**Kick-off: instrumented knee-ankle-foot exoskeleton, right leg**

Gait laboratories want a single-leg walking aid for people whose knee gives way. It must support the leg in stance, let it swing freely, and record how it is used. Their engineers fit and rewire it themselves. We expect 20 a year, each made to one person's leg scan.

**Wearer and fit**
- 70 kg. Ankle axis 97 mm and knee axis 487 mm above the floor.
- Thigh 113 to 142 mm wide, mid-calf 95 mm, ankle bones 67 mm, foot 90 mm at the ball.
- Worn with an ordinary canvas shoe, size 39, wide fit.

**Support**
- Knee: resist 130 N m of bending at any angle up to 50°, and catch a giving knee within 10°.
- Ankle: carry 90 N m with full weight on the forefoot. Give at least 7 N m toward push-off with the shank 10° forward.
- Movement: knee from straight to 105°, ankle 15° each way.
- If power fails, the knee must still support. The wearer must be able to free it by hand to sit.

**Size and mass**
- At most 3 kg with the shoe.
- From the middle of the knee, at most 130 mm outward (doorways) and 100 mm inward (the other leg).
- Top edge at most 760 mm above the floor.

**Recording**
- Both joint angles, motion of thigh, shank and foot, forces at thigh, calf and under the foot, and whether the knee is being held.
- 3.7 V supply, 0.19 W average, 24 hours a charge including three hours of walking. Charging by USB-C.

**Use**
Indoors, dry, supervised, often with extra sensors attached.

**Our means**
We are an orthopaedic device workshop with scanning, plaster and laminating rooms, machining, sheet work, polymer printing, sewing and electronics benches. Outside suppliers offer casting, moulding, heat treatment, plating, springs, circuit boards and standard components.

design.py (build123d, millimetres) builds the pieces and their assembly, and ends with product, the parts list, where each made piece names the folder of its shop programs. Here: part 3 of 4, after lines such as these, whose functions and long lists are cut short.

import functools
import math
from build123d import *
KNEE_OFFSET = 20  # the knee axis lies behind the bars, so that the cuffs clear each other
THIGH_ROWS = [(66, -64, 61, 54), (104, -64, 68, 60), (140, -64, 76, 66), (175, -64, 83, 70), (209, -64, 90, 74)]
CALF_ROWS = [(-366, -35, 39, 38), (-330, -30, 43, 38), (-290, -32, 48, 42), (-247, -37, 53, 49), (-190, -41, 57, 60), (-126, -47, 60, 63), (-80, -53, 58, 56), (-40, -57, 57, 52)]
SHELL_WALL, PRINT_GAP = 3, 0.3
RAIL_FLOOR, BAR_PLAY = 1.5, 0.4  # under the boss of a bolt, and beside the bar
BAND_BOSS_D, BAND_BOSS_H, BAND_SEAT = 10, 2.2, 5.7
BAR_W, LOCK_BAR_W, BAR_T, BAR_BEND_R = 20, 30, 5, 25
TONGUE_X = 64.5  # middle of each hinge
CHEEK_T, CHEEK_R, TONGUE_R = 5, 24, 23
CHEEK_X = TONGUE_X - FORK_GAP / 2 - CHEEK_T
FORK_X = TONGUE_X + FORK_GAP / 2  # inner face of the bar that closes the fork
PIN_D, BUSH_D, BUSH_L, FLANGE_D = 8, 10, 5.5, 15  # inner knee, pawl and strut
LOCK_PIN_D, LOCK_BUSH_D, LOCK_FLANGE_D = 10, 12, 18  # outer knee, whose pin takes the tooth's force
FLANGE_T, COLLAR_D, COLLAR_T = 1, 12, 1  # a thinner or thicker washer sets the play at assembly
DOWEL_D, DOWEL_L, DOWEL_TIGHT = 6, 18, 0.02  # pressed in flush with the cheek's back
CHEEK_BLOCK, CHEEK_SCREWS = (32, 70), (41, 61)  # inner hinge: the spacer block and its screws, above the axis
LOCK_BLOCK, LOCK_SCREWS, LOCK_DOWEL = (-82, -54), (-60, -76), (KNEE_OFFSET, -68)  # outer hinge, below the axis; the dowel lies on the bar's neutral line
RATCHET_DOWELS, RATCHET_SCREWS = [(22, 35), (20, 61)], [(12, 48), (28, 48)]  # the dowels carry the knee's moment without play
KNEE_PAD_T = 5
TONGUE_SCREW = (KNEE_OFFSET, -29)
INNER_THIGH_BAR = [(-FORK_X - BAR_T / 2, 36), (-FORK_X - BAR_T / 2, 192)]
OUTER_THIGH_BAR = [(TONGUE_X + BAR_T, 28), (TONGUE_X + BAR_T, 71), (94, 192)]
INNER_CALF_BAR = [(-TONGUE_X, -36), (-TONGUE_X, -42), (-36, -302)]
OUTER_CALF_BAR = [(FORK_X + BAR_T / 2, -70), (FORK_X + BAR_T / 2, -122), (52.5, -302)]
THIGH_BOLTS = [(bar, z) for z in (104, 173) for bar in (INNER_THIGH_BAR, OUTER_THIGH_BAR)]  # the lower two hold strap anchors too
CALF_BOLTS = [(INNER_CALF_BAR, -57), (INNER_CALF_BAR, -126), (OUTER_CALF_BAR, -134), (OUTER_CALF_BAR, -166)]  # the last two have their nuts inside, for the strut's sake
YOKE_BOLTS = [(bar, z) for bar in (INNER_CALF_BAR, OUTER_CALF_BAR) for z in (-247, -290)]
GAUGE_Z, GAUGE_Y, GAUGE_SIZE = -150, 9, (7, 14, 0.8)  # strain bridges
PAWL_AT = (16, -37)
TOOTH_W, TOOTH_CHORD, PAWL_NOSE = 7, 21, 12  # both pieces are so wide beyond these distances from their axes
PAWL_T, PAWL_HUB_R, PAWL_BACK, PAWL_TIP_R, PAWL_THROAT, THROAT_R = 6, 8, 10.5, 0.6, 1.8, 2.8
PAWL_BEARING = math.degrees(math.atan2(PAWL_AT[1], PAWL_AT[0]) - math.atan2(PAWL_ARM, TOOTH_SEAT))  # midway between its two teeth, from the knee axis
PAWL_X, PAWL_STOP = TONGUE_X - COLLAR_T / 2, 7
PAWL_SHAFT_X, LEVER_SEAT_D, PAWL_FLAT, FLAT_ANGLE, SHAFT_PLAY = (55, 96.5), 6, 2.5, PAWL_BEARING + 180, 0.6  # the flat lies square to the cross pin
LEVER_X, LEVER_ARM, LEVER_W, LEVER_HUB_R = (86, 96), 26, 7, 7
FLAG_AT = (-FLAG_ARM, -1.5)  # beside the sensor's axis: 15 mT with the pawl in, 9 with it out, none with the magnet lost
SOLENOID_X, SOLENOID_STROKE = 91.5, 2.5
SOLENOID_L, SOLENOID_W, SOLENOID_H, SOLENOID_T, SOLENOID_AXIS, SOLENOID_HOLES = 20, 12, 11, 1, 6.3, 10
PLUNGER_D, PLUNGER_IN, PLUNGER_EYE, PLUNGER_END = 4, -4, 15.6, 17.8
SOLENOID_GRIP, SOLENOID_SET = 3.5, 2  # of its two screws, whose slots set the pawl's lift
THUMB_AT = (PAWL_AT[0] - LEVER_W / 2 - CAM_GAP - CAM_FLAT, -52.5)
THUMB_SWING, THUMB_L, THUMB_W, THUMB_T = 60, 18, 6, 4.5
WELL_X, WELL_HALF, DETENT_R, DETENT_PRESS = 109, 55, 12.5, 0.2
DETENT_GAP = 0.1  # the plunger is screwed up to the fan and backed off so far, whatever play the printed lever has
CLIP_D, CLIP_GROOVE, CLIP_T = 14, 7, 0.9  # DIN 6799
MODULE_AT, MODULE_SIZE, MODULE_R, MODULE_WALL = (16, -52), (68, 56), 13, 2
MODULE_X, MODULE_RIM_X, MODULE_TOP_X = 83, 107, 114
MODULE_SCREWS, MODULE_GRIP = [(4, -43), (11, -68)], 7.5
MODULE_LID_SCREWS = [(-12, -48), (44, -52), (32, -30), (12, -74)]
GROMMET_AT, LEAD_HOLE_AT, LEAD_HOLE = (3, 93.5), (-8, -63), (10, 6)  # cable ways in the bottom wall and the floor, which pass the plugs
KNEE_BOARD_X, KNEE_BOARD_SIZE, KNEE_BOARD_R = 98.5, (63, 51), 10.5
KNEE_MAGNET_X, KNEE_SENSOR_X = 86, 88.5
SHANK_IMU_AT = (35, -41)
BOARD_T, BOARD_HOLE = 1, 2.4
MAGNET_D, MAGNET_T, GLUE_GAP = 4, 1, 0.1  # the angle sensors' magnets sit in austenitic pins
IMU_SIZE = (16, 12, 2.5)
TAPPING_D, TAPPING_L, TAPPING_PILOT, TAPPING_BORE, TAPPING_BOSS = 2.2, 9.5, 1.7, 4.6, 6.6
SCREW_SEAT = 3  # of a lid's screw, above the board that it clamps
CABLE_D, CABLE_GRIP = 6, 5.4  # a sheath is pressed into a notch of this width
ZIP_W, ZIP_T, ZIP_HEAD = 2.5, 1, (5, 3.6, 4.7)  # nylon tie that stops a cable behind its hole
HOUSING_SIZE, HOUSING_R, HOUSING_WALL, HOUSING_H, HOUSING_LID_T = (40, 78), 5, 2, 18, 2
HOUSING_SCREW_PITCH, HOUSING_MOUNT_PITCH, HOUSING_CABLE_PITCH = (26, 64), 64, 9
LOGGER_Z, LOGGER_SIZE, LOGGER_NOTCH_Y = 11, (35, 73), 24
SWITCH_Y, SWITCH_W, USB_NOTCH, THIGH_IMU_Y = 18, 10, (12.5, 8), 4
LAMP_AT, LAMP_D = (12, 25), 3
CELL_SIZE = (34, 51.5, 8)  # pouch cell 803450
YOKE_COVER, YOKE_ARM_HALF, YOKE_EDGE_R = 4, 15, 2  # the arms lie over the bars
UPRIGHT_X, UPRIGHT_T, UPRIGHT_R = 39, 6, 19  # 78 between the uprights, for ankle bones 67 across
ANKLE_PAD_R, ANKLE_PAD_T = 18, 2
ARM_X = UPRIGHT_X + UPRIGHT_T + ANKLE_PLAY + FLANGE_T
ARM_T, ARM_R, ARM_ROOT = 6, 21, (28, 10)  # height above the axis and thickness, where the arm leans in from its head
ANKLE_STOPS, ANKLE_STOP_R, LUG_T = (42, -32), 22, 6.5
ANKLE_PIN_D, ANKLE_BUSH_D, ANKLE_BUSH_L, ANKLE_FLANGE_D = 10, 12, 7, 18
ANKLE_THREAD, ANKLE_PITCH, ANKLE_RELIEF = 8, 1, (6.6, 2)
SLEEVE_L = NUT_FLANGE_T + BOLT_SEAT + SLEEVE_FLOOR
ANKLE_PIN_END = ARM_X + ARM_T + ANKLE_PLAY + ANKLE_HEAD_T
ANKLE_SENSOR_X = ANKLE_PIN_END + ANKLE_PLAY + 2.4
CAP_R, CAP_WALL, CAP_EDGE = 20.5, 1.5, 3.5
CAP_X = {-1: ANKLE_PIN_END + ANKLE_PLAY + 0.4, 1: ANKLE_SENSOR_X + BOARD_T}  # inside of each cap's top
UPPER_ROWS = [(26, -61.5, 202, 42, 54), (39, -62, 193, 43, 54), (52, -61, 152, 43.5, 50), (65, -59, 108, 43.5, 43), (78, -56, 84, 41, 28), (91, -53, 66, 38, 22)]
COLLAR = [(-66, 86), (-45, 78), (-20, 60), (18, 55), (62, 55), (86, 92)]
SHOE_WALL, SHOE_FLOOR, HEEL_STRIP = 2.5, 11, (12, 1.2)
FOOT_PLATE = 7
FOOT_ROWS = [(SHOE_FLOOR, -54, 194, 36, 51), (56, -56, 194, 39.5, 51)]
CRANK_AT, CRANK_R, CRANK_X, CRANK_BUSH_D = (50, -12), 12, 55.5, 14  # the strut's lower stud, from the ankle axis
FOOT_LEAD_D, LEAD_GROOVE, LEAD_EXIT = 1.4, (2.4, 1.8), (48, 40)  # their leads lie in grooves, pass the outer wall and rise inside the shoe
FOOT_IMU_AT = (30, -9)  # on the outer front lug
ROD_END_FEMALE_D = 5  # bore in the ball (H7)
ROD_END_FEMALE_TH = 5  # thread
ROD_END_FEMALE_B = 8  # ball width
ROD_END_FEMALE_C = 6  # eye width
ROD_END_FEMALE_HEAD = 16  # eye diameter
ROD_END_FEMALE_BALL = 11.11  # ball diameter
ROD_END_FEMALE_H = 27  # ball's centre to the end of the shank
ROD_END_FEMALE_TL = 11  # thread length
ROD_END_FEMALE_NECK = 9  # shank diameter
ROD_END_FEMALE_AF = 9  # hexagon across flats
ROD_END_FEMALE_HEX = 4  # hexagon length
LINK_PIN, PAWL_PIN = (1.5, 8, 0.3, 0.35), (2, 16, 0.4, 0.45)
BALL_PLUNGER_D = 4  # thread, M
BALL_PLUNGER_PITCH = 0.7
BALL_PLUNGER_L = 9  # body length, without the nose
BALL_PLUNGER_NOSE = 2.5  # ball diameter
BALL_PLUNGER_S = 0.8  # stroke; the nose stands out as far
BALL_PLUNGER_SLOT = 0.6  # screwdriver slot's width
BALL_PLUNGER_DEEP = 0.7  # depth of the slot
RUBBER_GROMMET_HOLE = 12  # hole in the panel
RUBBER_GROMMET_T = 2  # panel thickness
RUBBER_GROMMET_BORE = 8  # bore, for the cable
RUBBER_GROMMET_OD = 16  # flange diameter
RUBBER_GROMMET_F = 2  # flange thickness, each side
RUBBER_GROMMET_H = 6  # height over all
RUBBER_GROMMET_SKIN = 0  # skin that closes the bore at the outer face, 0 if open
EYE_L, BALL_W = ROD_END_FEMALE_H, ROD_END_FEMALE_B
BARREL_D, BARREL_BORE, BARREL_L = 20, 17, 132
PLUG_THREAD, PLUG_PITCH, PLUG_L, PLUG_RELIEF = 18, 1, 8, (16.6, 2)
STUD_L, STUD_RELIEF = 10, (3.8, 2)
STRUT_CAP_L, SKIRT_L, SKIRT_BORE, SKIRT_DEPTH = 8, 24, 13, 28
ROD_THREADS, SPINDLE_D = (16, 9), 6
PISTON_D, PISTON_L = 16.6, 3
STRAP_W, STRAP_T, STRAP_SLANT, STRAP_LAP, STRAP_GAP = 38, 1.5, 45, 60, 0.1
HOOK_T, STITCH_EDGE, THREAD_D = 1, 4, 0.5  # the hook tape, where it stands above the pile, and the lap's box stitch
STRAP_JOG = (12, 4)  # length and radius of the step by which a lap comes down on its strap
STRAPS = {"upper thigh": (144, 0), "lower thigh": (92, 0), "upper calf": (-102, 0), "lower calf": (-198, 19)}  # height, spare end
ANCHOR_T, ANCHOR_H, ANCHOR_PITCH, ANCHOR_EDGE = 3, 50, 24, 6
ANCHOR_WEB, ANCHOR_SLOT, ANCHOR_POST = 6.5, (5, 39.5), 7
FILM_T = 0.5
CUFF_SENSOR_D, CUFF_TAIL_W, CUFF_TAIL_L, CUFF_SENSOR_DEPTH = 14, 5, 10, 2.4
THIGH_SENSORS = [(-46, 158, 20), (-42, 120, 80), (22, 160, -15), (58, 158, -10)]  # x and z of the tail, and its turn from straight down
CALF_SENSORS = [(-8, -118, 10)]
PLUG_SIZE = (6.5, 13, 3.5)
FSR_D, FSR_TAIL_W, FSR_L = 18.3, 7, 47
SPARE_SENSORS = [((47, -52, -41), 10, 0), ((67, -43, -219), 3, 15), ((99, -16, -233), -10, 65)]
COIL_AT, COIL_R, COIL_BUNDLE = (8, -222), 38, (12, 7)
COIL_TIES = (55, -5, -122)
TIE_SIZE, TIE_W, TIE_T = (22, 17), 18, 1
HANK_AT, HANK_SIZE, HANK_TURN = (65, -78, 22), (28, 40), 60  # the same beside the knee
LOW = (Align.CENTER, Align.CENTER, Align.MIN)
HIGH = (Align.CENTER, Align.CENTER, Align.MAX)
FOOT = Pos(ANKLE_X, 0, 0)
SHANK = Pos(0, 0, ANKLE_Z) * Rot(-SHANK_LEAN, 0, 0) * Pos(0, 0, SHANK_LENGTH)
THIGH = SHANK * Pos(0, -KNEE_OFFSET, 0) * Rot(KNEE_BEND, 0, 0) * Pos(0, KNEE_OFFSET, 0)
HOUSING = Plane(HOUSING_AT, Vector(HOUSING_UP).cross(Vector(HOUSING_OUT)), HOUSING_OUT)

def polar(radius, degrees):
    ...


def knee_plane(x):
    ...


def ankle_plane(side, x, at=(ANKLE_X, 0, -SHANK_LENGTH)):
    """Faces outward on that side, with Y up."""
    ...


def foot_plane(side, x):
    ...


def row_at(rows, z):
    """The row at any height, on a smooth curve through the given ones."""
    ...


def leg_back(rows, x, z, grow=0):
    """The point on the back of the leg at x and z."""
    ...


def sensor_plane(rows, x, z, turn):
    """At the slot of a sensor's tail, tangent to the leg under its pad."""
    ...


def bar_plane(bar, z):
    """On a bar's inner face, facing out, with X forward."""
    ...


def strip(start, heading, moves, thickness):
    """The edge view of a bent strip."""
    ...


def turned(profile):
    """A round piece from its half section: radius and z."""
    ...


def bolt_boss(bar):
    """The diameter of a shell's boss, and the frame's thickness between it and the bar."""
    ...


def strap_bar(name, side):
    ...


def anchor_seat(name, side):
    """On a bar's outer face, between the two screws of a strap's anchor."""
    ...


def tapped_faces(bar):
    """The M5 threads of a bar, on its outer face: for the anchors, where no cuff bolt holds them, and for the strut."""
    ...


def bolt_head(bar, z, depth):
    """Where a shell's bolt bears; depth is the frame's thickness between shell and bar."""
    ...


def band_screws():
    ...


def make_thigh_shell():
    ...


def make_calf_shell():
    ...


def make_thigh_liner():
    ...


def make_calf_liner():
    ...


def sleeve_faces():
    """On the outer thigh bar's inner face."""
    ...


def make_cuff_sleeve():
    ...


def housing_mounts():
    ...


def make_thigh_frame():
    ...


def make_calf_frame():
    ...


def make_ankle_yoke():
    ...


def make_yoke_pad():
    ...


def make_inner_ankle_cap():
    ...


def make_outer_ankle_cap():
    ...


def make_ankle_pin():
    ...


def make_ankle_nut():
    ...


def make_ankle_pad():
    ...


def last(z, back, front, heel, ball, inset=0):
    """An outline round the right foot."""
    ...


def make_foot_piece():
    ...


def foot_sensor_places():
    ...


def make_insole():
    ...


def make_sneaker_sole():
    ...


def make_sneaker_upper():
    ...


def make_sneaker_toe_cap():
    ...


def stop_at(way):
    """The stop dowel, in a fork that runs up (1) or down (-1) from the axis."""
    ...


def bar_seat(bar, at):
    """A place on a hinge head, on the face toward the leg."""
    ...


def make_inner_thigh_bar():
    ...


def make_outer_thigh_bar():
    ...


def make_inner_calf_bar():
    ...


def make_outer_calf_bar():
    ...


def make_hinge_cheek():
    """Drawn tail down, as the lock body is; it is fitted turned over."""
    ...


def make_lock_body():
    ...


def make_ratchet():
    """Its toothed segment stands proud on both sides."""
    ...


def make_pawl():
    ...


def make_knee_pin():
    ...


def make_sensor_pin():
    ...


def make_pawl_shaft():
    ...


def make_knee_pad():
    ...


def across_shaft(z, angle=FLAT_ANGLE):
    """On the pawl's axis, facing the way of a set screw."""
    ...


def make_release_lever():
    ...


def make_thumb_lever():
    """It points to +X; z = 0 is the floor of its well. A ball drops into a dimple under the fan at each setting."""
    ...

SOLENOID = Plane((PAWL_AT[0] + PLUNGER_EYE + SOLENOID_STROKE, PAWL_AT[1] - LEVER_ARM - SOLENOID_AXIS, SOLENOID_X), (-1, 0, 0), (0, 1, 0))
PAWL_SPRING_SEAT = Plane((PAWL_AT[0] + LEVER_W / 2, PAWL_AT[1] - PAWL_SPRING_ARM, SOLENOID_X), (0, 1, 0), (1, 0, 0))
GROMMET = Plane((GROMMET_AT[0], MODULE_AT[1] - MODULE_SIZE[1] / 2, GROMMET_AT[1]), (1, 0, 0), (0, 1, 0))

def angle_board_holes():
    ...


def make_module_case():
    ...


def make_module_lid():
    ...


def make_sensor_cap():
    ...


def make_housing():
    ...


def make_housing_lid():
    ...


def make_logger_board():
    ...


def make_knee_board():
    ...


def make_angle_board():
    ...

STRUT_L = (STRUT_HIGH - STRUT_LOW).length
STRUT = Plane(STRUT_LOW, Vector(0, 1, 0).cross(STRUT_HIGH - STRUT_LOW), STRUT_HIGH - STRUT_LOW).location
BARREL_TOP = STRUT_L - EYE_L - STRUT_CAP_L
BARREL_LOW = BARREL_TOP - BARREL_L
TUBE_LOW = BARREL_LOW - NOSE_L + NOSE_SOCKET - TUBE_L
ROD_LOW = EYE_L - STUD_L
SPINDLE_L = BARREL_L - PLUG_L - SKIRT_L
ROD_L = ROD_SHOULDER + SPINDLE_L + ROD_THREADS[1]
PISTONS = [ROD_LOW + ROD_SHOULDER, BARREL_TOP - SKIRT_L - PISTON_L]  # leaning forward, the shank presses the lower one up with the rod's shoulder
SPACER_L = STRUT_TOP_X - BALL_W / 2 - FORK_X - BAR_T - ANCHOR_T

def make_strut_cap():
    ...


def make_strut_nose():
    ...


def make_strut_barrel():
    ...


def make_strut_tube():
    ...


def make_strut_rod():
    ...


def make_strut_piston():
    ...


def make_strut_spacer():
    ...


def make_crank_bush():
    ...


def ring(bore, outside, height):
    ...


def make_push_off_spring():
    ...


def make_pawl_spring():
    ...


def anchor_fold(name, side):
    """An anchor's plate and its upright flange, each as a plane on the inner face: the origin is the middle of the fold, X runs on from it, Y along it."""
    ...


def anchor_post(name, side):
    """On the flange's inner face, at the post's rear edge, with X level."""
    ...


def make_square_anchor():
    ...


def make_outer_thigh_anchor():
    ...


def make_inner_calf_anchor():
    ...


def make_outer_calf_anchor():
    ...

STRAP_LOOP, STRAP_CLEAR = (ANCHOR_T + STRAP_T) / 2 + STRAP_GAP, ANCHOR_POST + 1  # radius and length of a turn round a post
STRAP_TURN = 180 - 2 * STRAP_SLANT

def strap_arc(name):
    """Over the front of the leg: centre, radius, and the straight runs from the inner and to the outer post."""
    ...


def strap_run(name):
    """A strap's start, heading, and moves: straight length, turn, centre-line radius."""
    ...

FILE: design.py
def hook_run(name):
    """Likewise for its hook tape, which lines the returning ply from post to post."""
    centre, radius, first, second = strap_arc(name)
    radius, lead, heading = radius + (STRAP_T + HOOK_T) / 2 + STRAP_GAP, second - STRAP_CLEAR - STRAP_JOG[0], 90 + STRAP_SLANT
    start = centre + Vector(polar(radius, heading - 90)) - Vector(polar(lead, heading))
    return (start.X, start.Y), heading, [(lead, STRAP_TURN, radius), (first - ANCHOR_POST, 0, 0)]


def box_stitch(name):
    """The seams of the lap: a box and its two diagonals."""
    centre, radius, *_ = strap_arc(name)
    angles = [180 - STRAP_SLANT - math.degrees(STRAP_LAP / radius) * k / 6 for k in range(7)]
    at = lambda k, up: strap_plane(name).from_local_coords(centre + Vector(*polar(radius - 1.5 * STRAP_T - STRAP_GAP, angles[k]), up * (STRAP_W / 2 - STITCH_EDGE)))
    along = [[at(k, low + (high - low) * k / 6) for k in range(7)] for low in (-1, 1) for high in (-1, 1)]
    return [*along, *([at(k, -1), at(k, 1)] for k in (0, 6))]


def strap_plane(name):
    return Plane.XY.offset(sum(anchor_post(name, side).origin.Z for side in (-1, 1)) / 2)


def strap(name):
    with BuildPart() as webbing:
        extrude(strap_plane(name) * strip(*strap_run(name), STRAP_T), STRAP_W / 2, both=True)
    return webbing.part


def make_upper_thigh_strap():
    return strap("upper thigh")


def make_lower_thigh_strap():
    return strap("lower thigh")


def make_upper_calf_strap():
    return strap("upper calf")


def make_lower_calf_strap():
    return strap("lower calf")


def hook_tape(name):
    with BuildPart() as tape:
        extrude(strap_plane(name) * strip(*hook_run(name), HOOK_T), STRAP_W / 2, both=True)
    return tape.part


def make_upper_thigh_hook_tape():
    return hook_tape("upper thigh")


def make_lower_thigh_hook_tape():
    return hook_tape("lower thigh")


def make_upper_calf_hook_tape():
    return hook_tape("upper calf")


def make_lower_calf_hook_tape():
    return hook_tape("lower calf")


# Bought parts


def screw(profile, socket, depth):
    with BuildPart() as piece:
        add(turned(profile))
        with BuildSketch(Plane.XY.offset(profile[-1][1])):
            RegularPolygon(socket / 2, 6, major_radius=False)
        extrude(amount=-depth, mode=Mode.SUBTRACT)
    return piece.part


def shank_of(d, length):
    return [(0, -length), (0.4 * d, -length), (d / 2, 0.1 * d - length)]


def hex_bolt(length):
    with BuildPart() as piece:
        add(nut(3.5))
        add(turned([*shank_of(5, length), (2.5, 3.5), (0, 3.5)]))
    return piece.part


def round_head_screw(d, length, head_d, head_h):
    dome = [(head_d / 2, 0), (head_d / 2, 0.2 * head_h), (0.43 * head_d, 0.55 * head_h), (0.33 * head_d, 0.82 * head_h), (0.22 * head_d, head_h), (0, head_h)]
    return screw([*shank_of(d, length), (d / 2, 0), *dome], 0.6 * d, 0.6 * head_h)


def button_screw(d, length):
    return round_head_screw(d, length, 1.9 * d, 0.55 * d)


def nut(height):
    with BuildPart() as piece:
        with BuildSketch():
            RegularPolygon(4, 6, major_radius=False)
        extrude(amount=height)
        add(turned([(2.5, 0), (4, 0), (4.7, 0.5), (4.7, height - 0.5), (4, height), (2.5, height)]), mode=Mode.INTERSECT)
    return piece.part


def insert(d, length):
    return turned([(d / 2, 0), (d / 2, -length), (d / 2 + 0.5, -length), (d / 2 + 0.5, 0)])


def dowel(d, length):
    return turned([(0, 0), (0.4 * d, 0), (d / 2, 0.1 * d), (d / 2, length - 0.1 * d), (0.4 * d, length), (0, length)])


def bush(d, outside, length, flange):
    """The flange stands on z = 0."""
    bore, low = d / 2 + 0.025, FLANGE_T - length
    return turned([(bore, low), (outside / 2 - 0.4, low), (outside / 2, low + 0.8), (outside / 2, 0), (flange / 2, 0), (flange / 2, FLANGE_T), (bore + 0.3, FLANGE_T), (bore, FLANGE_T - 0.3)])


def make_e_clip():
    with BuildPart() as clip:
        with BuildSketch():
            Circle(CLIP_D / 2)
            Circle(CLIP_GROOVE / 2, mode=Mode.SUBTRACT)
            Polygon((0, -2.9), (CLIP_D, -3.3), (CLIP_D, 3.3), (0, 2.9), align=None, mode=Mode.SUBTRACT)
        extrude(amount=CLIP_T)
    return clip.part

def make_rod_end_female_body():
    with BuildPart() as body:
        with Locations(Location((0, 0, 0), (90, 0, 0))):
            Cylinder(ROD_END_FEMALE_HEAD / 2, ROD_END_FEMALE_C)
        fillet(body.edges().filter_by(GeomType.CIRCLE), ROD_END_FEMALE_C * 0.15)
        with Locations((0, 0, -ROD_END_FEMALE_H)):
            Cylinder(ROD_END_FEMALE_NECK / 2, ROD_END_FEMALE_H - ROD_END_FEMALE_BALL / 4 - ROD_END_FEMALE_HEAD / 4, align=(Align.CENTER, Align.CENTER, Align.MIN))
        with BuildSketch(Plane.XY.offset(-ROD_END_FEMALE_H)):
            RegularPolygon(ROD_END_FEMALE_AF / 2, 6, major_radius=False)
        extrude(amount=ROD_END_FEMALE_HEX)
        with Locations((0, 0, -ROD_END_FEMALE_H)):
            Cylinder(ROD_END_FEMALE_TH / 2, ROD_END_FEMALE_TL, align=(Align.CENTER, Align.CENTER, Align.MIN), mode=Mode.SUBTRACT)  # tapped
        with Locations(Location((0, ROD_END_FEMALE_C / 2, 0), (90, 0, 0)), Location((0, -ROD_END_FEMALE_C / 2, 0), (90, 0, 0))):
            Cylinder(ROD_END_FEMALE_BALL * 0.35 + ROD_END_FEMALE_HEAD * 0.15, ROD_END_FEMALE_C * 0.1, mode=Mode.SUBTRACT)  # the race lies a little below the eye's faces
        Sphere(ROD_END_FEMALE_BALL / 2 + 0.03, mode=Mode.SUBTRACT)
    return body.part


def make_rod_end_female_ball():
    with BuildPart() as ball:
        Sphere(ROD_END_FEMALE_BALL / 2)
        Box(ROD_END_FEMALE_BALL, ROD_END_FEMALE_B, ROD_END_FEMALE_BALL, mode=Mode.INTERSECT)
        with Locations(Location((0, 0, 0), (90, 0, 0))):
            Cylinder(ROD_END_FEMALE_D / 2, ROD_END_FEMALE_B, mode=Mode.SUBTRACT)
    return ball.part


def make_solenoid_frame():
    with BuildPart() as yoke:
        Box(SOLENOID_L, SOLENOID_W, SOLENOID_H, align=LOW)
        with Locations((0, 0, SOLENOID_T)):
            Box(SOLENOID_L - 2 * SOLENOID_T, SOLENOID_W, SOLENOID_H, align=LOW, mode=Mode.SUBTRACT)
        with GridLocations(SOLENOID_HOLES, 0, 2, 1):
            Cylinder(1, 2 * SOLENOID_T, mode=Mode.SUBTRACT)  # M2
        with Locations(Location((PLUNGER_IN, 0, SOLENOID_AXIS), (0, 90, 0))):
            Cylinder(PLUNGER_D / 2, SOLENOID_L / 2 + PLUNGER_IN, align=HIGH)  # the core that the plunger meets
            Cylinder(PLUNGER_D / 2 + 0.1, SOLENOID_L, align=LOW, mode=Mode.SUBTRACT)
    return yoke.part


def make_solenoid_coil():
    with BuildPart() as coil:
        with Locations(Location((0, 0, SOLENOID_AXIS), (0, 90, 0))):
            Cylinder(SOLENOID_H - SOLENOID_AXIS - 0.4, SOLENOID_L - 2 * SOLENOID_T)
            Cylinder(PLUNGER_D / 2 + 0.1, SOLENOID_L, mode=Mode.SUBTRACT)
    return coil.part


def make_solenoid_plunger():
    with BuildPart() as plunger:
        with Locations(Location((PLUNGER_IN, 0, SOLENOID_AXIS), (0, 90, 0))):
            Cylinder(PLUNGER_D / 2, PLUNGER_END - PLUNGER_IN, align=LOW)
        with Locations(Location((PLUNGER_EYE, 0, SOLENOID_AXIS), (90, 0, 0))):
            Cylinder(LINK_PIN[0] / 2, 2 * PLUNGER_D, mode=Mode.SUBTRACT)
    return plunger.part


def slab(size, radius):
    with BuildPart() as piece:
        with BuildSketch():
            RectangleRounded(*size[:2], radius)
        extrude(amount=size[2])
    return piece.part


def make_cell():
    with BuildPart() as cell:
        Box(*CELL_SIZE, align=LOW)
        fillet(cell.edges().filter_by(Axis.Y), 1.8)
    return cell.part


def film_outline(margin=0):
    with BuildSketch() as outline:
        Circle(FSR_D / 2 + margin)
        Rectangle(FSR_TAIL_W + 2 * margin, FSR_L + margin, align=(Align.CENTER, Align.MIN))
    return outline.sketch


def make_force_sensor():
    with BuildPart() as sensor:
        extrude(film_outline(), FILM_T)
    return sensor.part


def make_cuff_sensor():
    """Its pad lies in the shell's inner face, and its tail is folded out through the slot at the origin."""
    with BuildPart() as sensor:
        with BuildSketch(Plane.XY.offset(-CUFF_SENSOR_DEPTH)):
            with Locations((0, CUFF_TAIL_L)):
                Circle(CUFF_SENSOR_D / 2)
            Rectangle(CUFF_TAIL_W, CUFF_TAIL_L, align=(Align.CENTER, Align.MIN))
        extrude(amount=-FILM_T)
        with Locations((0, 0, -CUFF_SENSOR_DEPTH - FILM_T)):
            Box(CUFF_TAIL_W, FILM_T, CUFF_SENSOR_DEPTH + FILM_T + PLUG_SIZE[2] - 0.5, align=LOW)
    return sensor.part


def make_sensor_plug():
    with BuildPart() as plug:
        with Locations((0, 2, PRINT_GAP)):
            Box(*PLUG_SIZE, align=(Align.CENTER, Align.MAX, Align.MIN))
        fillet(plug.edges().filter_by(Axis.Y), 0.6)
        Box(CUFF_TAIL_W, FILM_T, PLUG_SIZE[2] - 0.5, align=LOW, mode=Mode.SUBTRACT)
    return plug.part


def make_rubber_grommet_grommet():
    with BuildPart() as grommet:
        with Locations((0, 0, RUBBER_GROMMET_F / 2), (0, 0, -RUBBER_GROMMET_T - RUBBER_GROMMET_F / 2)):
            Cylinder(RUBBER_GROMMET_OD / 2, RUBBER_GROMMET_F)
        fillet(grommet.edges(), 0.4 * RUBBER_GROMMET_F)
        with Locations((0, 0, -RUBBER_GROMMET_T / 2)):
            Cylinder(RUBBER_GROMMET_HOLE / 2, RUBBER_GROMMET_T)  # the groove that the panel sits in
        with Locations((0, 0, RUBBER_GROMMET_F - RUBBER_GROMMET_SKIN)):
            Cylinder(RUBBER_GROMMET_BORE / 2, RUBBER_GROMMET_H - RUBBER_GROMMET_SKIN, align=(Align.CENTER, Align.CENTER, Align.MAX), mode=Mode.SUBTRACT)
        rims = grommet.edges().filter_by(GeomType.CIRCLE).filter_by(lambda e: abs(e.radius - RUBBER_GROMMET_BORE / 2) < 0.01).sort_by(Axis.Z)
        fillet(rims[:1] if RUBBER_GROMMET_SKIN else rims, 0.2 * RUBBER_GROMMET_F)
    return grommet.part


def make_lock_nut():
    with BuildPart() as piece:
        add(nut(4.7))
        add(turned([(2.5, 4.7), (3.75, 4.7), (3.2, 6.2), (2.5, 6.2)]))
    return piece.part


def spring_pin(d, length, wall, taper):
    with BuildPart() as pin:
        Cylinder(d / 2, length, align=HIGH)
        chamfer(pin.edges().filter_by(GeomType.CIRCLE), taper, wall / 2)
        Cylinder(d / 2 - wall, length, align=HIGH, mode=Mode.SUBTRACT)
        with Locations((0, -d / 2, 0)):
            Box(0.12 * d, d, length, align=HIGH, mode=Mode.SUBTRACT)
    return pin.part


def make_ball_plunger_body():
    r = BALL_PLUNGER_NOSE / 2
    lip = 0.12 * r
    mouth = math.sqrt(r * r - max(0, r - BALL_PLUNGER_S - lip) ** 2) + 0.02
    with BuildPart() as body:
        Cylinder(BALL_PLUNGER_D / 2, BALL_PLUNGER_L, align=HIGH)
        chamfer(body.edges().filter_by(GeomType.CIRCLE), 0.08 * BALL_PLUNGER_D)
        Cylinder(mouth, lip, align=HIGH, mode=Mode.SUBTRACT)  # rolled in, keeps the ball
        with Locations((0, 0, -lip)):
            Cylinder(r + 0.05, 0.6 * BALL_PLUNGER_L, align=HIGH, mode=Mode.SUBTRACT)  # room for the spring
        with Locations((0, 0, -BALL_PLUNGER_L)):
            Box(2 * BALL_PLUNGER_D, BALL_PLUNGER_SLOT, BALL_PLUNGER_DEEP, align=LOW, mode=Mode.SUBTRACT)
    return body.part


def make_ball_plunger_ball():
    with BuildPart() as ball:
        with Locations((0, 0, BALL_PLUNGER_S - BALL_PLUNGER_NOSE / 2)):
            Sphere(BALL_PLUNGER_NOSE / 2)
    return ball.part


def make_usb_cover():
    """Its flange lies on z = 0, and its stem fills the notch."""
    with BuildPart() as cover:
        with BuildSketch():
            RectangleRounded(USB_NOTCH[0] + 3, USB_NOTCH[1] + 3, 2)
        extrude(amount=1.2)
        Box(USB_NOTCH[0] + 0.3, USB_NOTCH[1] + 0.3, HOUSING_WALL, align=HIGH)
    return cover.part


def make_dome_nut():
    with BuildPart() as piece:
        add(nut(4))
        with BuildSketch(Plane.XZ):
            with BuildLine():
                Polyline((0, 10), (0, 6), (2.5, 6), (2.5, 4), (3.8, 4), (3.8, 6.2))
                RadiusArc((3.8, 6.2), (0, 10), -3.8)
            make_face()
        revolve(axis=Axis.Z)
    return piece.part


def make_cable_stop():
    r = CABLE_D / 2
    with BuildPart() as tie:
        with BuildSketch():
            Circle(r + ZIP_T)
            with Locations((r + ZIP_T, 0)):
                Rectangle(r + ZIP_T, r + ZIP_T, align=(Align.MAX, Align.MIN))
            Circle(r, mode=Mode.SUBTRACT)
        extrude(amount=ZIP_W / 2, both=True)
        with Locations((r + ZIP_T / 2, r + ZIP_HEAD[1] / 2)):
            Box(*ZIP_HEAD)
    return tie.part


def make_cable_tie():
    with BuildPart() as tie:
        with BuildSketch():
            SlotOverall(*TIE_SIZE)
            SlotOverall(*(size - 2 * TIE_T for size in TIE_SIZE), mode=Mode.SUBTRACT)
        extrude(amount=TIE_W / 2, both=True)
    return tie.part


# Harness


def on_coil(angle, strand=None):
    """The middle of the bundle on the calf, or one of its three strands, which twist once round it in three turns."""
    out, lift = (0, 0) if strand is None else polar(0.5, strand / 3)
    dx, dz = polar(COIL_R + out * COIL_BUNDLE[0], angle)
    x, z = COIL_AT[0] + dx, COIL_AT[1] + dz
    y = 0.7 * leg_back(CALF_ROWS, COIL_AT[0], z).Y + 0.3 * leg_back(CALF_ROWS, x, z).Y
    return Vector(x, y - TIE_SIZE[1] / 2 - 2 - lift * COIL_BUNDLE[1], z)


def on_hank(angle, layer):
    across, up = polar(1, angle)
    return Vector(HANK_AT) + Vector(HANK_SIZE[0] * across, layer * (CABLE_D + 0.5), HANK_SIZE[1] * up).rotate(Axis.Z, HANK_TURN)


def tie_places():
    return [SHANK * Plane(on_coil(a), way.cross(Vector(0, 1, 0)), way).location for a in COIL_TIES for way in [on_coil(a + 5) - on_coil(a - 5)]]


def cuff_sensor_places():
    return [link * sensor_plane(rows, *spot).location for link, rows, spots in ((THIGH, THIGH_ROWS, THIGH_SENSORS), (SHANK, CALF_ROWS, CALF_SENSORS)) for spot in spots]


def spare_sensor_places():
    return [SHANK * Pos(at) * Rot(0, swing, 0) * Rot(0, 0, twist) * Rot(90, 0, 0) for at, swing, twist in SPARE_SENSORS]


def collar_binding():
    """Round the shoe's opening."""
    edge = Edge.make_spline([Vector(y, z) for y, z in COLLAR])
    outer = []
    for y, z, _ in (edge @ share for share in (0.12, 0.2, 0.3, 0.42, 0.55, 0.68, 0.78, 0.86)):
        outline = last(z, *row_at(UPPER_ROWS, z))
        outer.append(sorted(outline.intersect(Plane.XZ.offset(-y)), key=lambda at: at.X))
    heel = (0, row_at(UPPER_ROWS, COLLAR[0][1] - 3)[0], COLLAR[0][1] - 3)
    return [*(tuple(ends[0]) for ends in reversed(outer)), heel, *(tuple(ends[-1]) for ends in outer)]


def beside_foot(y, z):
    """Between the foot piece's outer wall and the shoe."""
    outline = last(z, *row_at(FOOT_ROWS, z), -FOOT_LEAD_D / 2)
    return max(outline.intersect(Plane.XZ.offset(-y)), key=lambda at: at.X).center()


def heel_seam(side):
    return [(side * HEEL_STRIP[0] / 2, back - HEEL_STRIP[1] / 2, z) for z, back, *_ in UPPER_ROWS[:-1]]


def spot(place, *at):
    return tuple((place * Pos(*at)).position)


def way(place, *towards):
    return tuple((place * Pos(*towards)).position - place.position)


def cable(d, finish, *runs):
    """Each run is a body, a frame, and points in that frame."""
    points = [(body, Vector(spot(place, *at))) for body, place, *ats in runs for at in ats]
    legs = [(b - a).normalized() for (_, a), (_, b) in zip(points, points[1:])]
    ways = [legs[0], *((a + b).normalized() for a, b in zip(legs, legs[1:])), legs[-1]]
    return {"d": d, "finish": finish, "through": [[body, tuple(at), tuple(towards)] for (body, at), towards in zip(points, ways)]}


def copies(name, *numbers):
    return [f"{name}-{n}" for n in numbers or [1]]


def one_each(*names):
    return [f"{name}-1" for name in names]


def put(names, place, towards, travel):
    return {"put": names, "from": way(place, *towards), "travel": travel}


def screwed(name, places, travel=20, first=1):
    """A step for each copy that comes along its own z axis."""
    return [put([f"{name}-{first + k}"], place, (0, 0, 1), travel) for k, place in enumerate(places)]


def thread(male, d, pitch, start, end):
    return {"male": male, "d": d, "pitch": pitch, "from": start, "to": end}


if __name__ == "__main__":
    FLIP = Rot(180, 0, 0)
    OUTER = SHANK * knee_plane(0).location  # the outer fork, on the shank; z runs outward
    OUTER_TONGUE = THIGH * knee_plane(0).location
    INNER = OUTER_TONGUE * FLIP  # the inner fork, on the thigh
    INNER_TONGUE = OUTER * FLIP
    BOX = THIGH * HOUSING.location
    MAGNET = OUTER * SOLENOID.location
    PAWL = OUTER * Pos(*PAWL_AT)
    SENSOR = OUTER * Pos(0, 0, KNEE_SENSOR_X + BOARD_T) * Rot(0, 180, 0)
    KNEE_BOARD = OUTER * Pos(*MODULE_AT, KNEE_BOARD_X)
    THUMB = OUTER * Pos(*THUMB_AT, WELL_X + PRINT_GAP) * Rot(0, 0, THUMB_SWING / 2)
    DETENT = OUTER * Pos(THUMB_AT[0] + DETENT_R, THUMB_AT[1], WELL_X + PRINT_GAP - DETENT_GAP)
    CROSS_PIN = PAWL * across_shaft(PAWL_X)
    LOGGER = BOX * Pos(0, 0, LOGGER_Z)
    ARMS = [SHANK * ankle_plane(side, 0).location for side in (-1, 1)]
    PIVOTS = [FOOT * foot_plane(side, 0).location for side in (-1, 1)]
    ANKLE_SENSOR = ARMS[1] * Pos(0, 0, ANKLE_SENSOR_X + BOARD_T) * FLIP
    CRANK = PIVOTS[1] * Pos(*CRANK_AT)
    STUD = SHANK * anchor_seat("upper calf", 1).offset(ANCHOR_T).location

    # Shell bolts: link, bar, height, and the frame's thickness under the bar
    thigh_bolts = [(THIGH, bar, z, bolt_boss(bar)[1]) for bar, z in THIGH_BOLTS]
    calf_bolts = [(SHANK, *bolt, RAIL_FLOOR) for bolt in CALF_BOLTS]
    yoke_bolts = [(SHANK, *bolt, 0) for bolt in YOKE_BOLTS]
    anchor_bolts, cuff_bolts, short_bolts, sleeve_bolts = thigh_bolts[:1], thigh_bolts[2:3] + calf_bolts[:2], calf_bolts[2:], thigh_bolts[1::2]
    heads = lambda bolts: [link * bolt_head(*bolt).location * FLIP for link, *bolt in bolts]
    seats = lambda bolts, more=0: [link * bar_plane(bar, z).offset(BAR_T + more).location for link, bar, z, _ in bolts]
    sleeves = [THIGH * face.offset(-SLEEVE_L).location for face in sleeve_faces()]
    lower_sleeve_screw, upper_sleeve_screw = seats(sleeve_bolts[:1], ANCHOR_T) + seats(sleeve_bolts[1:])
    nuts = seats(anchor_bolts, ANCHOR_T) + seats(cuff_bolts) + seats(yoke_bolts, YOKE_COVER + 1)

    # Anchors, by piece: strap and side
    anchors = {
        "Square anchor": [("upper thigh", -1), ("lower thigh", -1), ("upper calf", 1)], "Outer thigh anchor": [("upper thigh", 1), ("lower thigh", 1)],
        "Inner calf anchor": [("upper calf", -1), ("lower calf", -1)], "Outer calf anchor": [("lower calf", 1)],
    }
    link_of = lambda bar: THIGH if bar[-1][1] > 0 else SHANK
    plates = {piece: [link_of(strap_bar(*end)) * anchor_fold(*end)[0].location for end in ends] for piece, ends in anchors.items()}
    bars = (INNER_THIGH_BAR, OUTER_THIGH_BAR, INNER_CALF_BAR, OUTER_CALF_BAR)
    anchor_screw_places = [link_of(bar) * face.offset(ANCHOR_T).location for bar in bars for face in tapped_faces(bar)][:-1]

    hinge_screws = [fork * Pos(KNEE_OFFSET, -abs(z), FORK_X + BAR_T) for fork, heights in ((INNER, CHEEK_SCREWS), (OUTER, LOCK_SCREWS)) for z in heights]
    tongue_screw = SHANK * bar_seat(INNER_CALF_BAR, TONGUE_SCREW).location
    ratchet_screws = [OUTER_TONGUE * Pos(*at, TONGUE_X + 1.5 * BAR_T) for at in RATCHET_SCREWS]
    fork_bushes = lambda fork: [fork * Pos(0, 0, CHEEK_X + CHEEK_T), fork * Pos(0, 0, FORK_X) * FLIP]
    band_faces = [THIGH * face.location for face in band_screws()]
    mounts = [THIGH * face.location for face in housing_mounts()]
    board_holes = [Pos(*at) for at in angle_board_holes()]
    small_screws = [
        *[BOX * Pos(0, 0, LOGGER_Z + BOARD_T + SCREW_SEAT) * at for at in GridLocations(*HOUSING_SCREW_PITCH, 2, 2)],
        *[OUTER * Pos(*at, KNEE_BOARD_X + BOARD_T + SCREW_SEAT) for at in MODULE_LID_SCREWS],
        *[OUTER * Pos(0, 0, KNEE_SENSOR_X + BOARD_T + SCREW_SEAT) * at for at in board_holes],
        *[arm * Pos(0, 0, CAP_X[side] + CAP_WALL) * at for arm, side in zip(ARMS, (-1, 1)) for at in board_holes],
    ]
    set_screw = PAWL * across_shaft(sum(LEVER_X) / 2) * Pos(0, 0, PAWL_FLAT + 4)
    cable_stops = [OUTER * GROMMET.offset(MODULE_WALL + RUBBER_GROMMET_F + ZIP_HEAD[2] / 2).location, OUTER * Pos(*LEAD_HOLE_AT, MODULE_X + MODULE_WALL + ZIP_HEAD[2] / 2)]
    solenoid_screws = [MAGNET * Pos(side * SOLENOID_HOLES / 2, 0, -SOLENOID_GRIP) * FLIP for side in (-1, 1)]
    motion_sensors = [BOX * Pos(0, THIGH_IMU_Y, HOUSING_H) * FLIP, OUTER * Pos(*SHANK_IMU_AT, MODULE_X + MODULE_WALL), PIVOTS[1] * Pos(*FOOT_IMU_AT, UPRIGHT_X + UPRIGHT_T + LUG_T) * Rot(0, 0, 90)]
    magnets = [OUTER_TONGUE * Pos(0, 0, KNEE_MAGNET_X), PIVOTS[1] * Pos(0, 0, ANKLE_PIN_END)]
    usb_notch = BOX * Plane((0, HOUSING_SIZE[1] / 2, HOUSING_H - USB_NOTCH[1] / 2), (1, 0, 0), (0, 1, 0)).location
    gauges = [SHANK * bar_plane(OUTER_CALF_BAR, GAUGE_Z).location * Pos(side * GAUGE_Y, 0, BAR_T) for side in (-1, 1)]
    foot_sensors = [FOOT * place for place in foot_sensor_places()]
    cuff_sensors, spare_sensors = cuff_sensor_places(), spare_sensor_places()

    plain_bush, ankle_bush = bush(PIN_D, BUSH_D, BUSH_L, FLANGE_D), bush(ANKLE_PIN_D, ANKLE_BUSH_D, ANKLE_BUSH_L, ANKLE_FLANGE_D)
    lock_bush, lock_washer = bush(LOCK_PIN_D, LOCK_BUSH_D, BUSH_L, LOCK_FLANGE_D), ring(LOCK_PIN_D, 16, COLLAR_T)
    knee_washer, washer_m5, thin_nut = ring(PIN_D, 14, COLLAR_T), ring(5.3, 10, 1), nut(2.5)
    bolt_14, bolt_16, dome_nut, cuff_sleeve = hex_bolt(14), hex_bolt(16), make_dome_nut(), make_cuff_sleeve()
    screw_m4x8, screw_m5x8, screw_m5x10, screw_m5x12, screw_m5x16 = button_screw(4, 8), *(button_screw(5, length) for length in (8, 10, 12, 16))
    screw_m3x6, screw_m3x12, screw_m2 = button_screw(3, 6), button_screw(3, 12), round_head_screw(2, 5, 4, 1.6)
    tapping_screw, insert_m3, insert_m4 = round_head_screw(TAPPING_D, TAPPING_L, 4.2, 1.8), insert(3, 4), insert(4, 4)
    long_dowel, short_dowel, magnet = dowel(DOWEL_D, DOWEL_L), dowel(DOWEL_D, 2 * BAR_T), turned([(0, 0), (MAGNET_D / 2, 0), (MAGNET_D / 2, MAGNET_T), (0, MAGNET_T)])
    ankle_pin, ankle_nut, ankle_pad, knee_pad, angle_board, piston = make_ankle_pin(), make_ankle_nut(), make_ankle_pad(), make_knee_pad(), make_angle_board(), make_strut_piston()
    square_anchor, outer_thigh_anchor, inner_calf_anchor = make_square_anchor(), make_outer_thigh_anchor(), make_inner_calf_anchor()
    rod_end, ball, tie, motion_sensor, gauge = make_rod_end_female_body(), make_rod_end_female_ball(), make_cable_tie(), slab(IMU_SIZE, 1), slab(GAUGE_SIZE, 1)
    force_sensor, cuff_sensor, plug, cable_stop = make_force_sensor(), make_cuff_sensor(), make_sensor_plug(), make_cable_stop()

    assembly = Compound(children=[
        FOOT * make_foot_piece(),  # Foot piece-1
        FOOT * make_sneaker_sole(),  # Sneaker sole-1
        FOOT * make_sneaker_upper(),  # Sneaker upper-1
        FOOT * make_sneaker_toe_cap(),  # Sneaker toe cap-1
        FOOT * Pos(0, 0, SHOE_FLOOR + FOOT_PLATE) * make_insole(),  # Insole-1
        SHANK * make_ankle_yoke(),  # Ankle yoke-1
        SHANK * make_yoke_pad(),  # Yoke pad-1
        *[pivot * Pos(0, 0, UPRIGHT_X + UPRIGHT_T) * ankle_pin for pivot in PIVOTS],  # Ankle pin
        *[pivot * Pos(0, 0, UPRIGHT_X) * ankle_nut for pivot in PIVOTS],  # Ankle nut
        *[pivot * Pos(0, 0, UPRIGHT_X - ANKLE_PAD_T) * ankle_pad for pivot in PIVOTS],  # Ankle pad
        *[arm * Pos(0, 0, ARM_X) * FLIP * ankle_bush for arm in ARMS],  # Ankle bush
        ARMS[0] * Pos(0, 0, ARM_X + ARM_T) * make_inner_ankle_cap(),  # Inner ankle cap-1
        ARMS[1] * Pos(0, 0, ARM_X + ARM_T) * make_outer_ankle_cap(),  # Outer ankle cap-1
        SHANK * make_calf_frame(),  # Calf frame-1
        SHANK * make_calf_shell(),  # Calf shell-1
        SHANK * make_calf_liner(),  # Calf liner-1
        THIGH * make_thigh_frame(),  # Thigh frame-1
        THIGH * make_thigh_shell(),  # Thigh shell-1
        THIGH * make_thigh_liner(),  # Thigh liner-1
        *[face * Pos(0, 0, BAND_BOSS_H) * insert_m4 for face in band_faces],  # Band insert
        *[face * Pos(0, 0, BAND_SEAT) * screw_m4x8 for face in band_faces],  # Band screw
        THIGH * make_inner_thigh_bar(),  # Inner thigh bar-1
        THIGH * make_outer_thigh_bar(),  # Outer thigh bar-1
        SHANK * make_inner_calf_bar(),  # Inner calf bar-1
        tongue_screw * screw([*shank_of(4, 6), (2, 0), (3.5, 0), (3.5, 3.6), (3.1, 4), (0, 4)], 3, 2),  # Tongue screw-1
        SHANK * make_outer_calf_bar(),  # Outer calf bar-1
        *[at * cuff_sleeve for at in sleeves],  # Cuff sleeve
        lower_sleeve_screw * screw_m5x16,  # Lower sleeve screw-1
        upper_sleeve_screw * screw_m5x12,  # Upper sleeve screw-1
        heads(anchor_bolts)[0] * bolt_16,  # Anchor bolt-1
        *[at * bolt_14 for at in heads(cuff_bolts)],  # Cuff bolt
        *[at * bolt_16 for at in heads(yoke_bolts)],  # Yoke bolt
        *[at * screw_m5x12 for at in seats(short_bolts)],  # Short bolt
        *[at * thin_nut for at in heads(short_bolts)],  # Cuff nut
        *[at * washer_m5 for at in seats(yoke_bolts, YOKE_COVER)],  # Yoke washer
        *[at * dome_nut for at in nuts],  # Dome nut
        INNER * Pos(0, 0, CHEEK_X) * make_hinge_cheek(),  # Hinge cheek-1
        OUTER * Pos(0, 0, CHEEK_X) * make_lock_body(),  # Lock body-1
        OUTER_TONGUE * Pos(0, 0, TONGUE_X - TOOTH_W / 2) * make_ratchet(),  # Ratchet-1
        INNER_TONGUE * Pos(0, 0, TONGUE_X) * make_knee_pin(),  # Knee pin-1
        OUTER_TONGUE * Pos(0, 0, TONGUE_X) * make_sensor_pin(),  # Sensor pin-1
        *[at * plain_bush for at in fork_bushes(INNER)],  # Knee bush
        *[at * lock_bush for at in fork_bushes(OUTER)],  # Lock bush
        INNER_TONGUE * Pos(0, 0, TONGUE_X - BAR_T / 2 - COLLAR_T) * knee_washer,  # Knee washer-1
        OUTER_TONGUE * Pos(0, 0, TONGUE_X - BAR_T / 2 - COLLAR_T) * lock_washer,  # Lock washer-1
        *[fork * Pos(*stop_at(-1), CHEEK_X) * long_dowel for fork in (INNER, OUTER)],  # Stop dowel
        OUTER * Pos(*LOCK_DOWEL, CHEEK_X) * long_dowel,  # Block dowel-1
        *[OUTER_TONGUE * Pos(*at, TONGUE_X - BAR_T / 2) * short_dowel for at in RATCHET_DOWELS],  # Ratchet dowel
        *[at * screw_m5x16 for at in hinge_screws],  # Hinge screw
        *[at * screw_m5x10 for at in ratchet_screws],  # Ratchet screw
        *[fork * Pos(0, 0, CHEEK_X - KNEE_PAD_T) * knee_pad for fork in (INNER, OUTER)],  # Knee pad
        PAWL * Pos(0, 0, PAWL_X - PAWL_T / 2) * Rot(0, 0, PAWL_BEARING + 90) * make_pawl(),  # Pawl-1
        PAWL * Pos(0, 0, PAWL_X) * Rot(0, 0, FLAT_ANGLE) * make_pawl_shaft(),  # Pawl shaft-1
        CROSS_PIN * Pos(0, 0, PAWL_HUB_R - 0.5) * spring_pin(*PAWL_PIN),  # Pawl pin-1
        *[at * plain_bush for at in fork_bushes(PAWL)],  # Pawl bush
        OUTER * make_module_case(),  # Module case-1
        *[OUTER * Pos(*at, FORK_X + BAR_T + MODULE_GRIP) * screw_m3x12 for at in MODULE_SCREWS],  # Module screw
        PAWL * Pos(0, 0, LEVER_X[0]) * make_release_lever(),  # Release lever-1
        THUMB * make_thumb_lever(),  # Thumb lever-1
        THUMB * Pos(0, 0, -PRINT_GAP - MODULE_WALL - CLIP_T) * Rot(0, 0, -THUMB_SWING / 2) * make_e_clip(),  # Thumb clip-1
        DETENT * make_ball_plunger_body(),  # Detent body-1
        DETENT * Pos(0, 0, -DETENT_PRESS) * make_ball_plunger_ball(),  # Detent ball-1
        set_screw * Pos(0, 0, 0.2) * insert_m3,  # Lever insert-1
        set_screw * screw([*shank_of(3, 4), (1.5, 0), (0, 0)], 1.5, 1.5),  # Set screw-1
        OUTER * PAWL_SPRING_SEAT.location * make_pawl_spring(),  # Pawl spring-1
        MAGNET * make_solenoid_frame(),  # Solenoid frame-1
        MAGNET * make_solenoid_coil(),  # Solenoid coil-1
        MAGNET * Pos(SOLENOID_STROKE, 0, 0) * make_solenoid_plunger(),  # Solenoid plunger-1
        PAWL * Pos(0, -LEVER_ARM, LEVER_X[0] + LINK_PIN[1]) * spring_pin(*LINK_PIN),  # Link pin-1
        *[at * screw_m2 for at in solenoid_screws],  # Solenoid screw
        OUTER * GROMMET.location * FLIP * make_rubber_grommet_grommet(),  # Grommet-1
        *[at * cable_stop for at in cable_stops],  # Cable stop
        KNEE_BOARD * make_knee_board(),  # Knee board-1
        OUTER * make_module_lid(),  # Module lid-1
        *[at * angle_board for at in (SENSOR, ANKLE_SENSOR)],  # Angle board
        *[at * Pos(0, 0, -MAGNET_T) * magnet for at in magnets],  # Sensor magnet
        PAWL * Pos(*FLAG_AT, LEVER_X[1] - MAGNET_T) * magnet,  # Pawl magnet-1
        OUTER * make_sensor_cap(),  # Sensor cap-1
        BOX * make_housing(),  # Housing-1
        *[at * insert_m3 for at in mounts],  # Housing insert
        *[at * Pos(0, 0, HOUSING_WALL) * screw_m3x6 for at in mounts],  # Housing screw
        BOX * Pos(0, 0, HOUSING_WALL) * make_cell(),  # Cell-1
        LOGGER * make_logger_board(),  # Logger board-1
        BOX * make_housing_lid(),  # Housing lid-1

        BOX * Pos(*LAMP_AT, HOUSING_H + HOUSING_LID_T) * turned([(0, -7), (LAMP_D / 2, -7), (LAMP_D / 2, 0), (2, 0), (1.5, 0.6), (0, 0.6)]),  # Light pipe-1
        usb_notch * make_usb_cover(),  # USB cover-1
        *[at * tapping_screw for at in small_screws],  # Lid screw
        STUD * Pos(0, 0, SPACER_L + BALL_W) * button_screw(5, 30),  # Strut screw-1
        STUD * make_strut_spacer(),  # Strut spacer-1
        CRANK * Pos(0, 0, UPRIGHT_X) * make_crank_bush(),  # Crank bush-1
        CRANK * Pos(0, 0, CRANK_X + BALL_W) * button_screw(5, 20),  # Crank bolt-1
        *[at * Rot(90, 0, 0) * ball for at in (CRANK * Pos(0, 0, CRANK_X + BALL_W / 2), STUD * Pos(0, 0, SPACER_L + BALL_W / 2))],  # Rod end ball
        STRUT * Pos(0, 0, PISTONS[0] + SPINDLE_L) * make_lock_nut(),  # Lock nut-1
        STRUT * Pos(0, 0, EYE_L) * thin_nut,  # Jam nut-1
        *[at * Rot(0, 0, 90) * rod_end for at in (STRUT * FLIP, STRUT * Pos(0, 0, STRUT_L))],  # Rod end
        STRUT * Pos(0, 0, ROD_LOW) * make_strut_rod(),  # Strut rod-1
        *[STRUT * Pos(0, 0, z) * piston for z in PISTONS],  # Strut piston
        STRUT * Pos(0, 0, TUBE_LOW) * FLIP * plain_bush,  # Strut bush-1
        STRUT * Pos(0, 0, TUBE_LOW) * make_strut_tube(),  # Strut tube-1
        STRUT * Pos(0, 0, BARREL_LOW) * make_strut_nose(),  # Strut nose-1
        STRUT * Pos(0, 0, BARREL_LOW) * make_strut_barrel(),  # Strut barrel-1
        STRUT * Pos(0, 0, BARREL_TOP) * make_strut_cap(),  # Strut cap-1
        STRUT * Pos(0, 0, PISTONS[0] + PISTON_L) * make_push_off_spring(),  # Push off spring-1
        THIGH * make_upper_thigh_strap(),  # Upper thigh strap-1
        THIGH * make_lower_thigh_strap(),  # Lower thigh strap-1
        SHANK * make_upper_calf_strap(),  # Upper calf strap-1
        SHANK * make_lower_calf_strap(),  # Lower calf strap-1
        THIGH * make_upper_thigh_hook_tape(),  # Upper thigh hook tape-1
        THIGH * make_lower_thigh_hook_tape(),  # Lower thigh hook tape-1
        SHANK * make_upper_calf_hook_tape(),  # Upper calf hook tape-1
        SHANK * make_lower_calf_hook_tape(),  # Lower calf hook tape-1
        *[at * square_anchor for at in plates["Square anchor"]],  # Square anchor
        *[at * outer_thigh_anchor for at in plates["Outer thigh anchor"]],  # Outer thigh anchor
        *[at * inner_calf_anchor for at in plates["Inner calf anchor"]],  # Inner calf anchor
        plates["Outer calf anchor"][0] * make_outer_calf_anchor(),  # Outer calf anchor-1
        *[at * screw_m5x8 for at in anchor_screw_places],  # Anchor screw
        *[at * cuff_sensor for at in cuff_sensors],  # Cuff sensor
        *[at * plug for at in cuff_sensors],  # Sensor plug
        *[at * force_sensor for at in foot_sensors + spare_sensors],  # Force sensor
        *[at * motion_sensor for at in motion_sensors],  # Motion sensor
        *[at * gauge for at in gauges],  # Strain bridge
        *[at * tie for at in tie_places()],  # Cable tie
    ])

    made = lambda material, finish, **more: {"material": material, "finish": finish, **more}
    BLACK, GREY, WHITE = "#141414 plastic", "#242624 plastic", "#ebe8dc plastic"
    ANODISED, STEEL = "black anodised", "blackened steel"
    m5 = lambda at, low, high: thread(False, 5, 0.8, [*at, low], [*at, high])
    bar_threads = lambda bar: [thread(False, 5, 0.8, *(spot(face.location, 0, 0, depth) for depth in (-BAR_T, 0))) for face in tapped_faces(bar)]
    made_pieces = {
        "Thigh frame": made("PA12", BLACK), "Calf frame": made("PA12", BLACK),
        "Thigh shell": made("PA12", GREY), "Calf shell": made("PA12", GREY),
        "Cuff sleeve": made("aluminium 6061-T6", ANODISED, threads=[m5((0, 0), 0, SLEEVE_L)]),
        "Thigh liner": made("felt", "#1c1c20 felt"), "Calf liner": made("felt", "#1c1c20 felt"), "Yoke pad": made("felt", "#6f706a felt"),
        "Ankle yoke": made("PA12", WHITE), "Foot piece": made("PA12", WHITE),
        "Inner ankle cap": made("PA12", WHITE), "Outer ankle cap": made("PA12", WHITE),
        "Ankle pin": made("stainless steel 303", "stainless steel", threads=[thread(True, ANKLE_THREAD, ANKLE_PITCH, [0, 0, -UPRIGHT_T], [0, 0, -ANKLE_RELIEF[1]])]),
        "Ankle nut": made("stainless steel 303", "stainless steel", threads=[thread(False, ANKLE_THREAD, ANKLE_PITCH, [0, 0, 0], [0, 0, UPRIGHT_T])]),
        "Insole": made("foam", "#1c1c20 foam"), "Knee pad": made("foam", "#1c1c20 foam"), "Ankle pad": made("foam", "#85857c foam"),
        "Inner thigh bar": made("aluminium 6061-T6", ANODISED, threads=bar_threads(INNER_THIGH_BAR)), "Outer thigh bar": made("aluminium 7075-T6", ANODISED, threads=bar_threads(OUTER_THIGH_BAR)),
        "Inner calf bar": made("aluminium 6061-T6", ANODISED, threads=[thread(False, 4, 0.7, *(spot(bar_seat(INNER_CALF_BAR, TONGUE_SCREW).location, 0, 0, depth) for depth in (-BAR_T, 0))), *bar_threads(INNER_CALF_BAR)]),
        "Outer calf bar": made("aluminium 7075-T6", ANODISED, threads=[
            *[thread(False, 3, 0.5, [FORK_X, y - KNEE_OFFSET, z], [FORK_X + BAR_T, y - KNEE_OFFSET, z]) for y, z in MODULE_SCREWS], *bar_threads(OUTER_CALF_BAR),
        ]),
        **{piece: made("aluminium 5052-H32", ANODISED) for piece in anchors},
        "Hinge cheek": made("aluminium 6061-T6", ANODISED), "Lock body": made("aluminium 6061-T6", ANODISED),
        "Ratchet": made("alloy steel 42CrMo4", STEEL), "Pawl": made("alloy steel 42CrMo4", STEEL),
        "Knee pin": made("stainless steel 303", "stainless steel"), "Sensor pin": made("stainless steel 303", "stainless steel"),
        "Pawl shaft": made("stainless steel 420", "stainless steel"),  # 420 comes as quenched and tempered bar
        "Module case": made("PA12", BLACK), "Sensor cap": made("PA12", BLACK),
        "Module lid": made("PA12", BLACK, threads=[thread(False, BALL_PLUNGER_D, BALL_PLUNGER_PITCH, *([THUMB_AT[0] + DETENT_R, THUMB_AT[1], x] for x in (WELL_X - BALL_PLUNGER_L + 1, WELL_X)))]),
        "Release lever": made("PA12", BLACK), "Thumb lever": made("PA12", BLACK),
        "Pawl spring": made("stainless steel 304", "stainless steel"),
        "Housing": made("PA12", "#45463f plastic"), "Housing lid": made("PA12", "#45463f plastic"),
        "Logger board": made("FR4", "green plastic"), "Knee board": made("FR4", "green plastic"), "Angle board": made("FR4", "green plastic"),
        "Strut spacer": made("aluminium 6061-T6", ANODISED), "Strut tube": made("aluminium 6061-T6", ANODISED),
        "Strut rod": made("aluminium 7075-T6", ANODISED, threads=[thread(True, 5, 0.8, [0, 0, 0], [0, 0, ROD_THREADS[0] - STUD_RELIEF[1]]), thread(True, 5, 0.8, [0, 0, ROD_L - ROD_THREADS[1] + STUD_RELIEF[1]], [0, 0, ROD_L])]),
        "Strut piston": made("brass C360", "brass"), "Crank bush": made("aluminium 6061-T6", ANODISED, threads=[m5((0, 0), 0, CRANK_X - UPRIGHT_X)]),
        "Strut nose": made("aluminium 6061-T6", ANODISED, threads=[thread(True, PLUG_THREAD, PLUG_PITCH, [0, 0, PLUG_RELIEF[1]], [0, 0, PLUG_L])]),
        "Strut barrel": made("aluminium 6061-T6", ANODISED, threads=[thread(False, PLUG_THREAD, PLUG_PITCH, [0, 0, z], [0, 0, z + PLUG_L + 1]) for z in (0, BARREL_L - PLUG_L - 1)]),
        "Strut cap": made("aluminium 6061-T6", ANODISED, threads=[thread(True, PLUG_THREAD, PLUG_PITCH, [0, 0, -PLUG_L], [0, 0, -PLUG_RELIEF[1]]), thread(True, 5, 0.8, [0, 0, STRUT_CAP_L + STUD_RELIEF[1]], [0, 0, STRUT_CAP_L + STUD_L])]),
        "Push off spring": made("spring steel", "steel"),
        **{f"{name.capitalize()} {piece}": made("fabric", "#101012 fabric") for name in STRAPS for piece in ("strap", "hook tape")},
    }
    standard = {  # machine screws, dome nuts and the strut's threads are set with a removable thread locker
        "Anchor bolt": "ISO4017 M5x16", "Cuff bolt": "ISO4017 M5x14", "Yoke bolt": "ISO4017 M5x16",
        "Dome nut": "DIN1587 M5", "Cuff nut": "ISO4035 M5", "Jam nut": "ISO4035 M5", "Lock nut": "ISO7040 M5", "Yoke washer": "ISO7089 M5",
        "Anchor screw": "ISO7380 M5x8", "Ratchet screw": "ISO7380 M5x10", "Short bolt": "ISO7380 M5x12", "Hinge screw": "ISO7380 M5x16", "Crank bolt": "ISO7380 M5x20", "Strut screw": "ISO7380 M5x30",
        "Upper sleeve screw": "ISO7380 M5x12", "Lower sleeve screw": "ISO7380 M5x16",
        "Module screw": "ISO7380 M3x12", "Housing screw": "ISO7380 M3x6", "Solenoid screw": "ISO7045 M2x5", "Set screw": "ISO4026 M3x4",
    }
    bought = lambda name, material, finish, grams, **more: {"bought": name, "material": material, "finish": finish, "grams": grams, **more}
    SNEAKER, SOLENOID_NAME, ROD_END = "canvas sneaker, right, size 39", "pull solenoid 3.7 V, 3 W, frame 20 x 12 x 11, without spring", "female rod end M5, right-hand, bore 5, 5.3 kN"
    DETENT_NAME, LINED = "ball plunger M4 x 9, slot, steel, 4 to 9 N", "mild steel strip with sintered bronze and PTFE lining"
    bush_entry = bought("flanged composite bush 8 x 10 x 5.5, flange 15", LINED, "tin-plated steel", 1.9)
    dowel_entry = bought("hardened dowel pin 6 m6 x 18, steel, ISO 8734", "bearing steel", "steel", 3.9)
    bought_pieces = {
        **{name: {"bought": size, "finish": STEEL} for name, size in standard.items()},
        "Band screw": {"bought": "ISO7380 M4x8", "finish": "stainless steel"}, "Tongue screw": {"bought": "ISO4762 M4x6", "finish": "stainless steel"}, "Lid screw": {"bought": "TAPPING 2.2x9.5"},
        "Band insert": {"bought": "INSERT M4x4"}, "Housing insert": {"bought": "INSERT M3x4"}, "Lever insert": {"bought": "INSERT M3x4"},
        "Thumb clip": {"bought": "DIN6799 7"},
        "Sensor magnet": bought("neodymium disc magnet 4 x 1, N42, magnetised across its diameter", "neodymium", "nickel", 0.094),
        "Pawl magnet": bought("neodymium disc magnet 4 x 1, N42, magnetised along its axis, north face marked", "neodymium", "nickel", 0.094),  # north toward the board
        "Link pin": bought("slotted spring pin ISO 8752 1.5 x 8, heavy duty, 1.58 kN", "spring steel", "oiled spring steel", 0.066),
        "Cable stop": bought("cable tie 2.5 x 100, nylon, 80 N", "pa66", "natural white nylon", 0.3, flexible=True),
        "Pawl pin": bought("slotted spring pin ISO 8752 2 x 16, heavy duty, 2.82 kN", "spring steel", "oiled spring steel", 0.24),
        "Stop dowel": dowel_entry, "Block dowel": dowel_entry, "Ratchet dowel": bought("hardened dowel pin 6 m6 x 10, steel, ISO 8734", "bearing steel", "steel", 2.2),
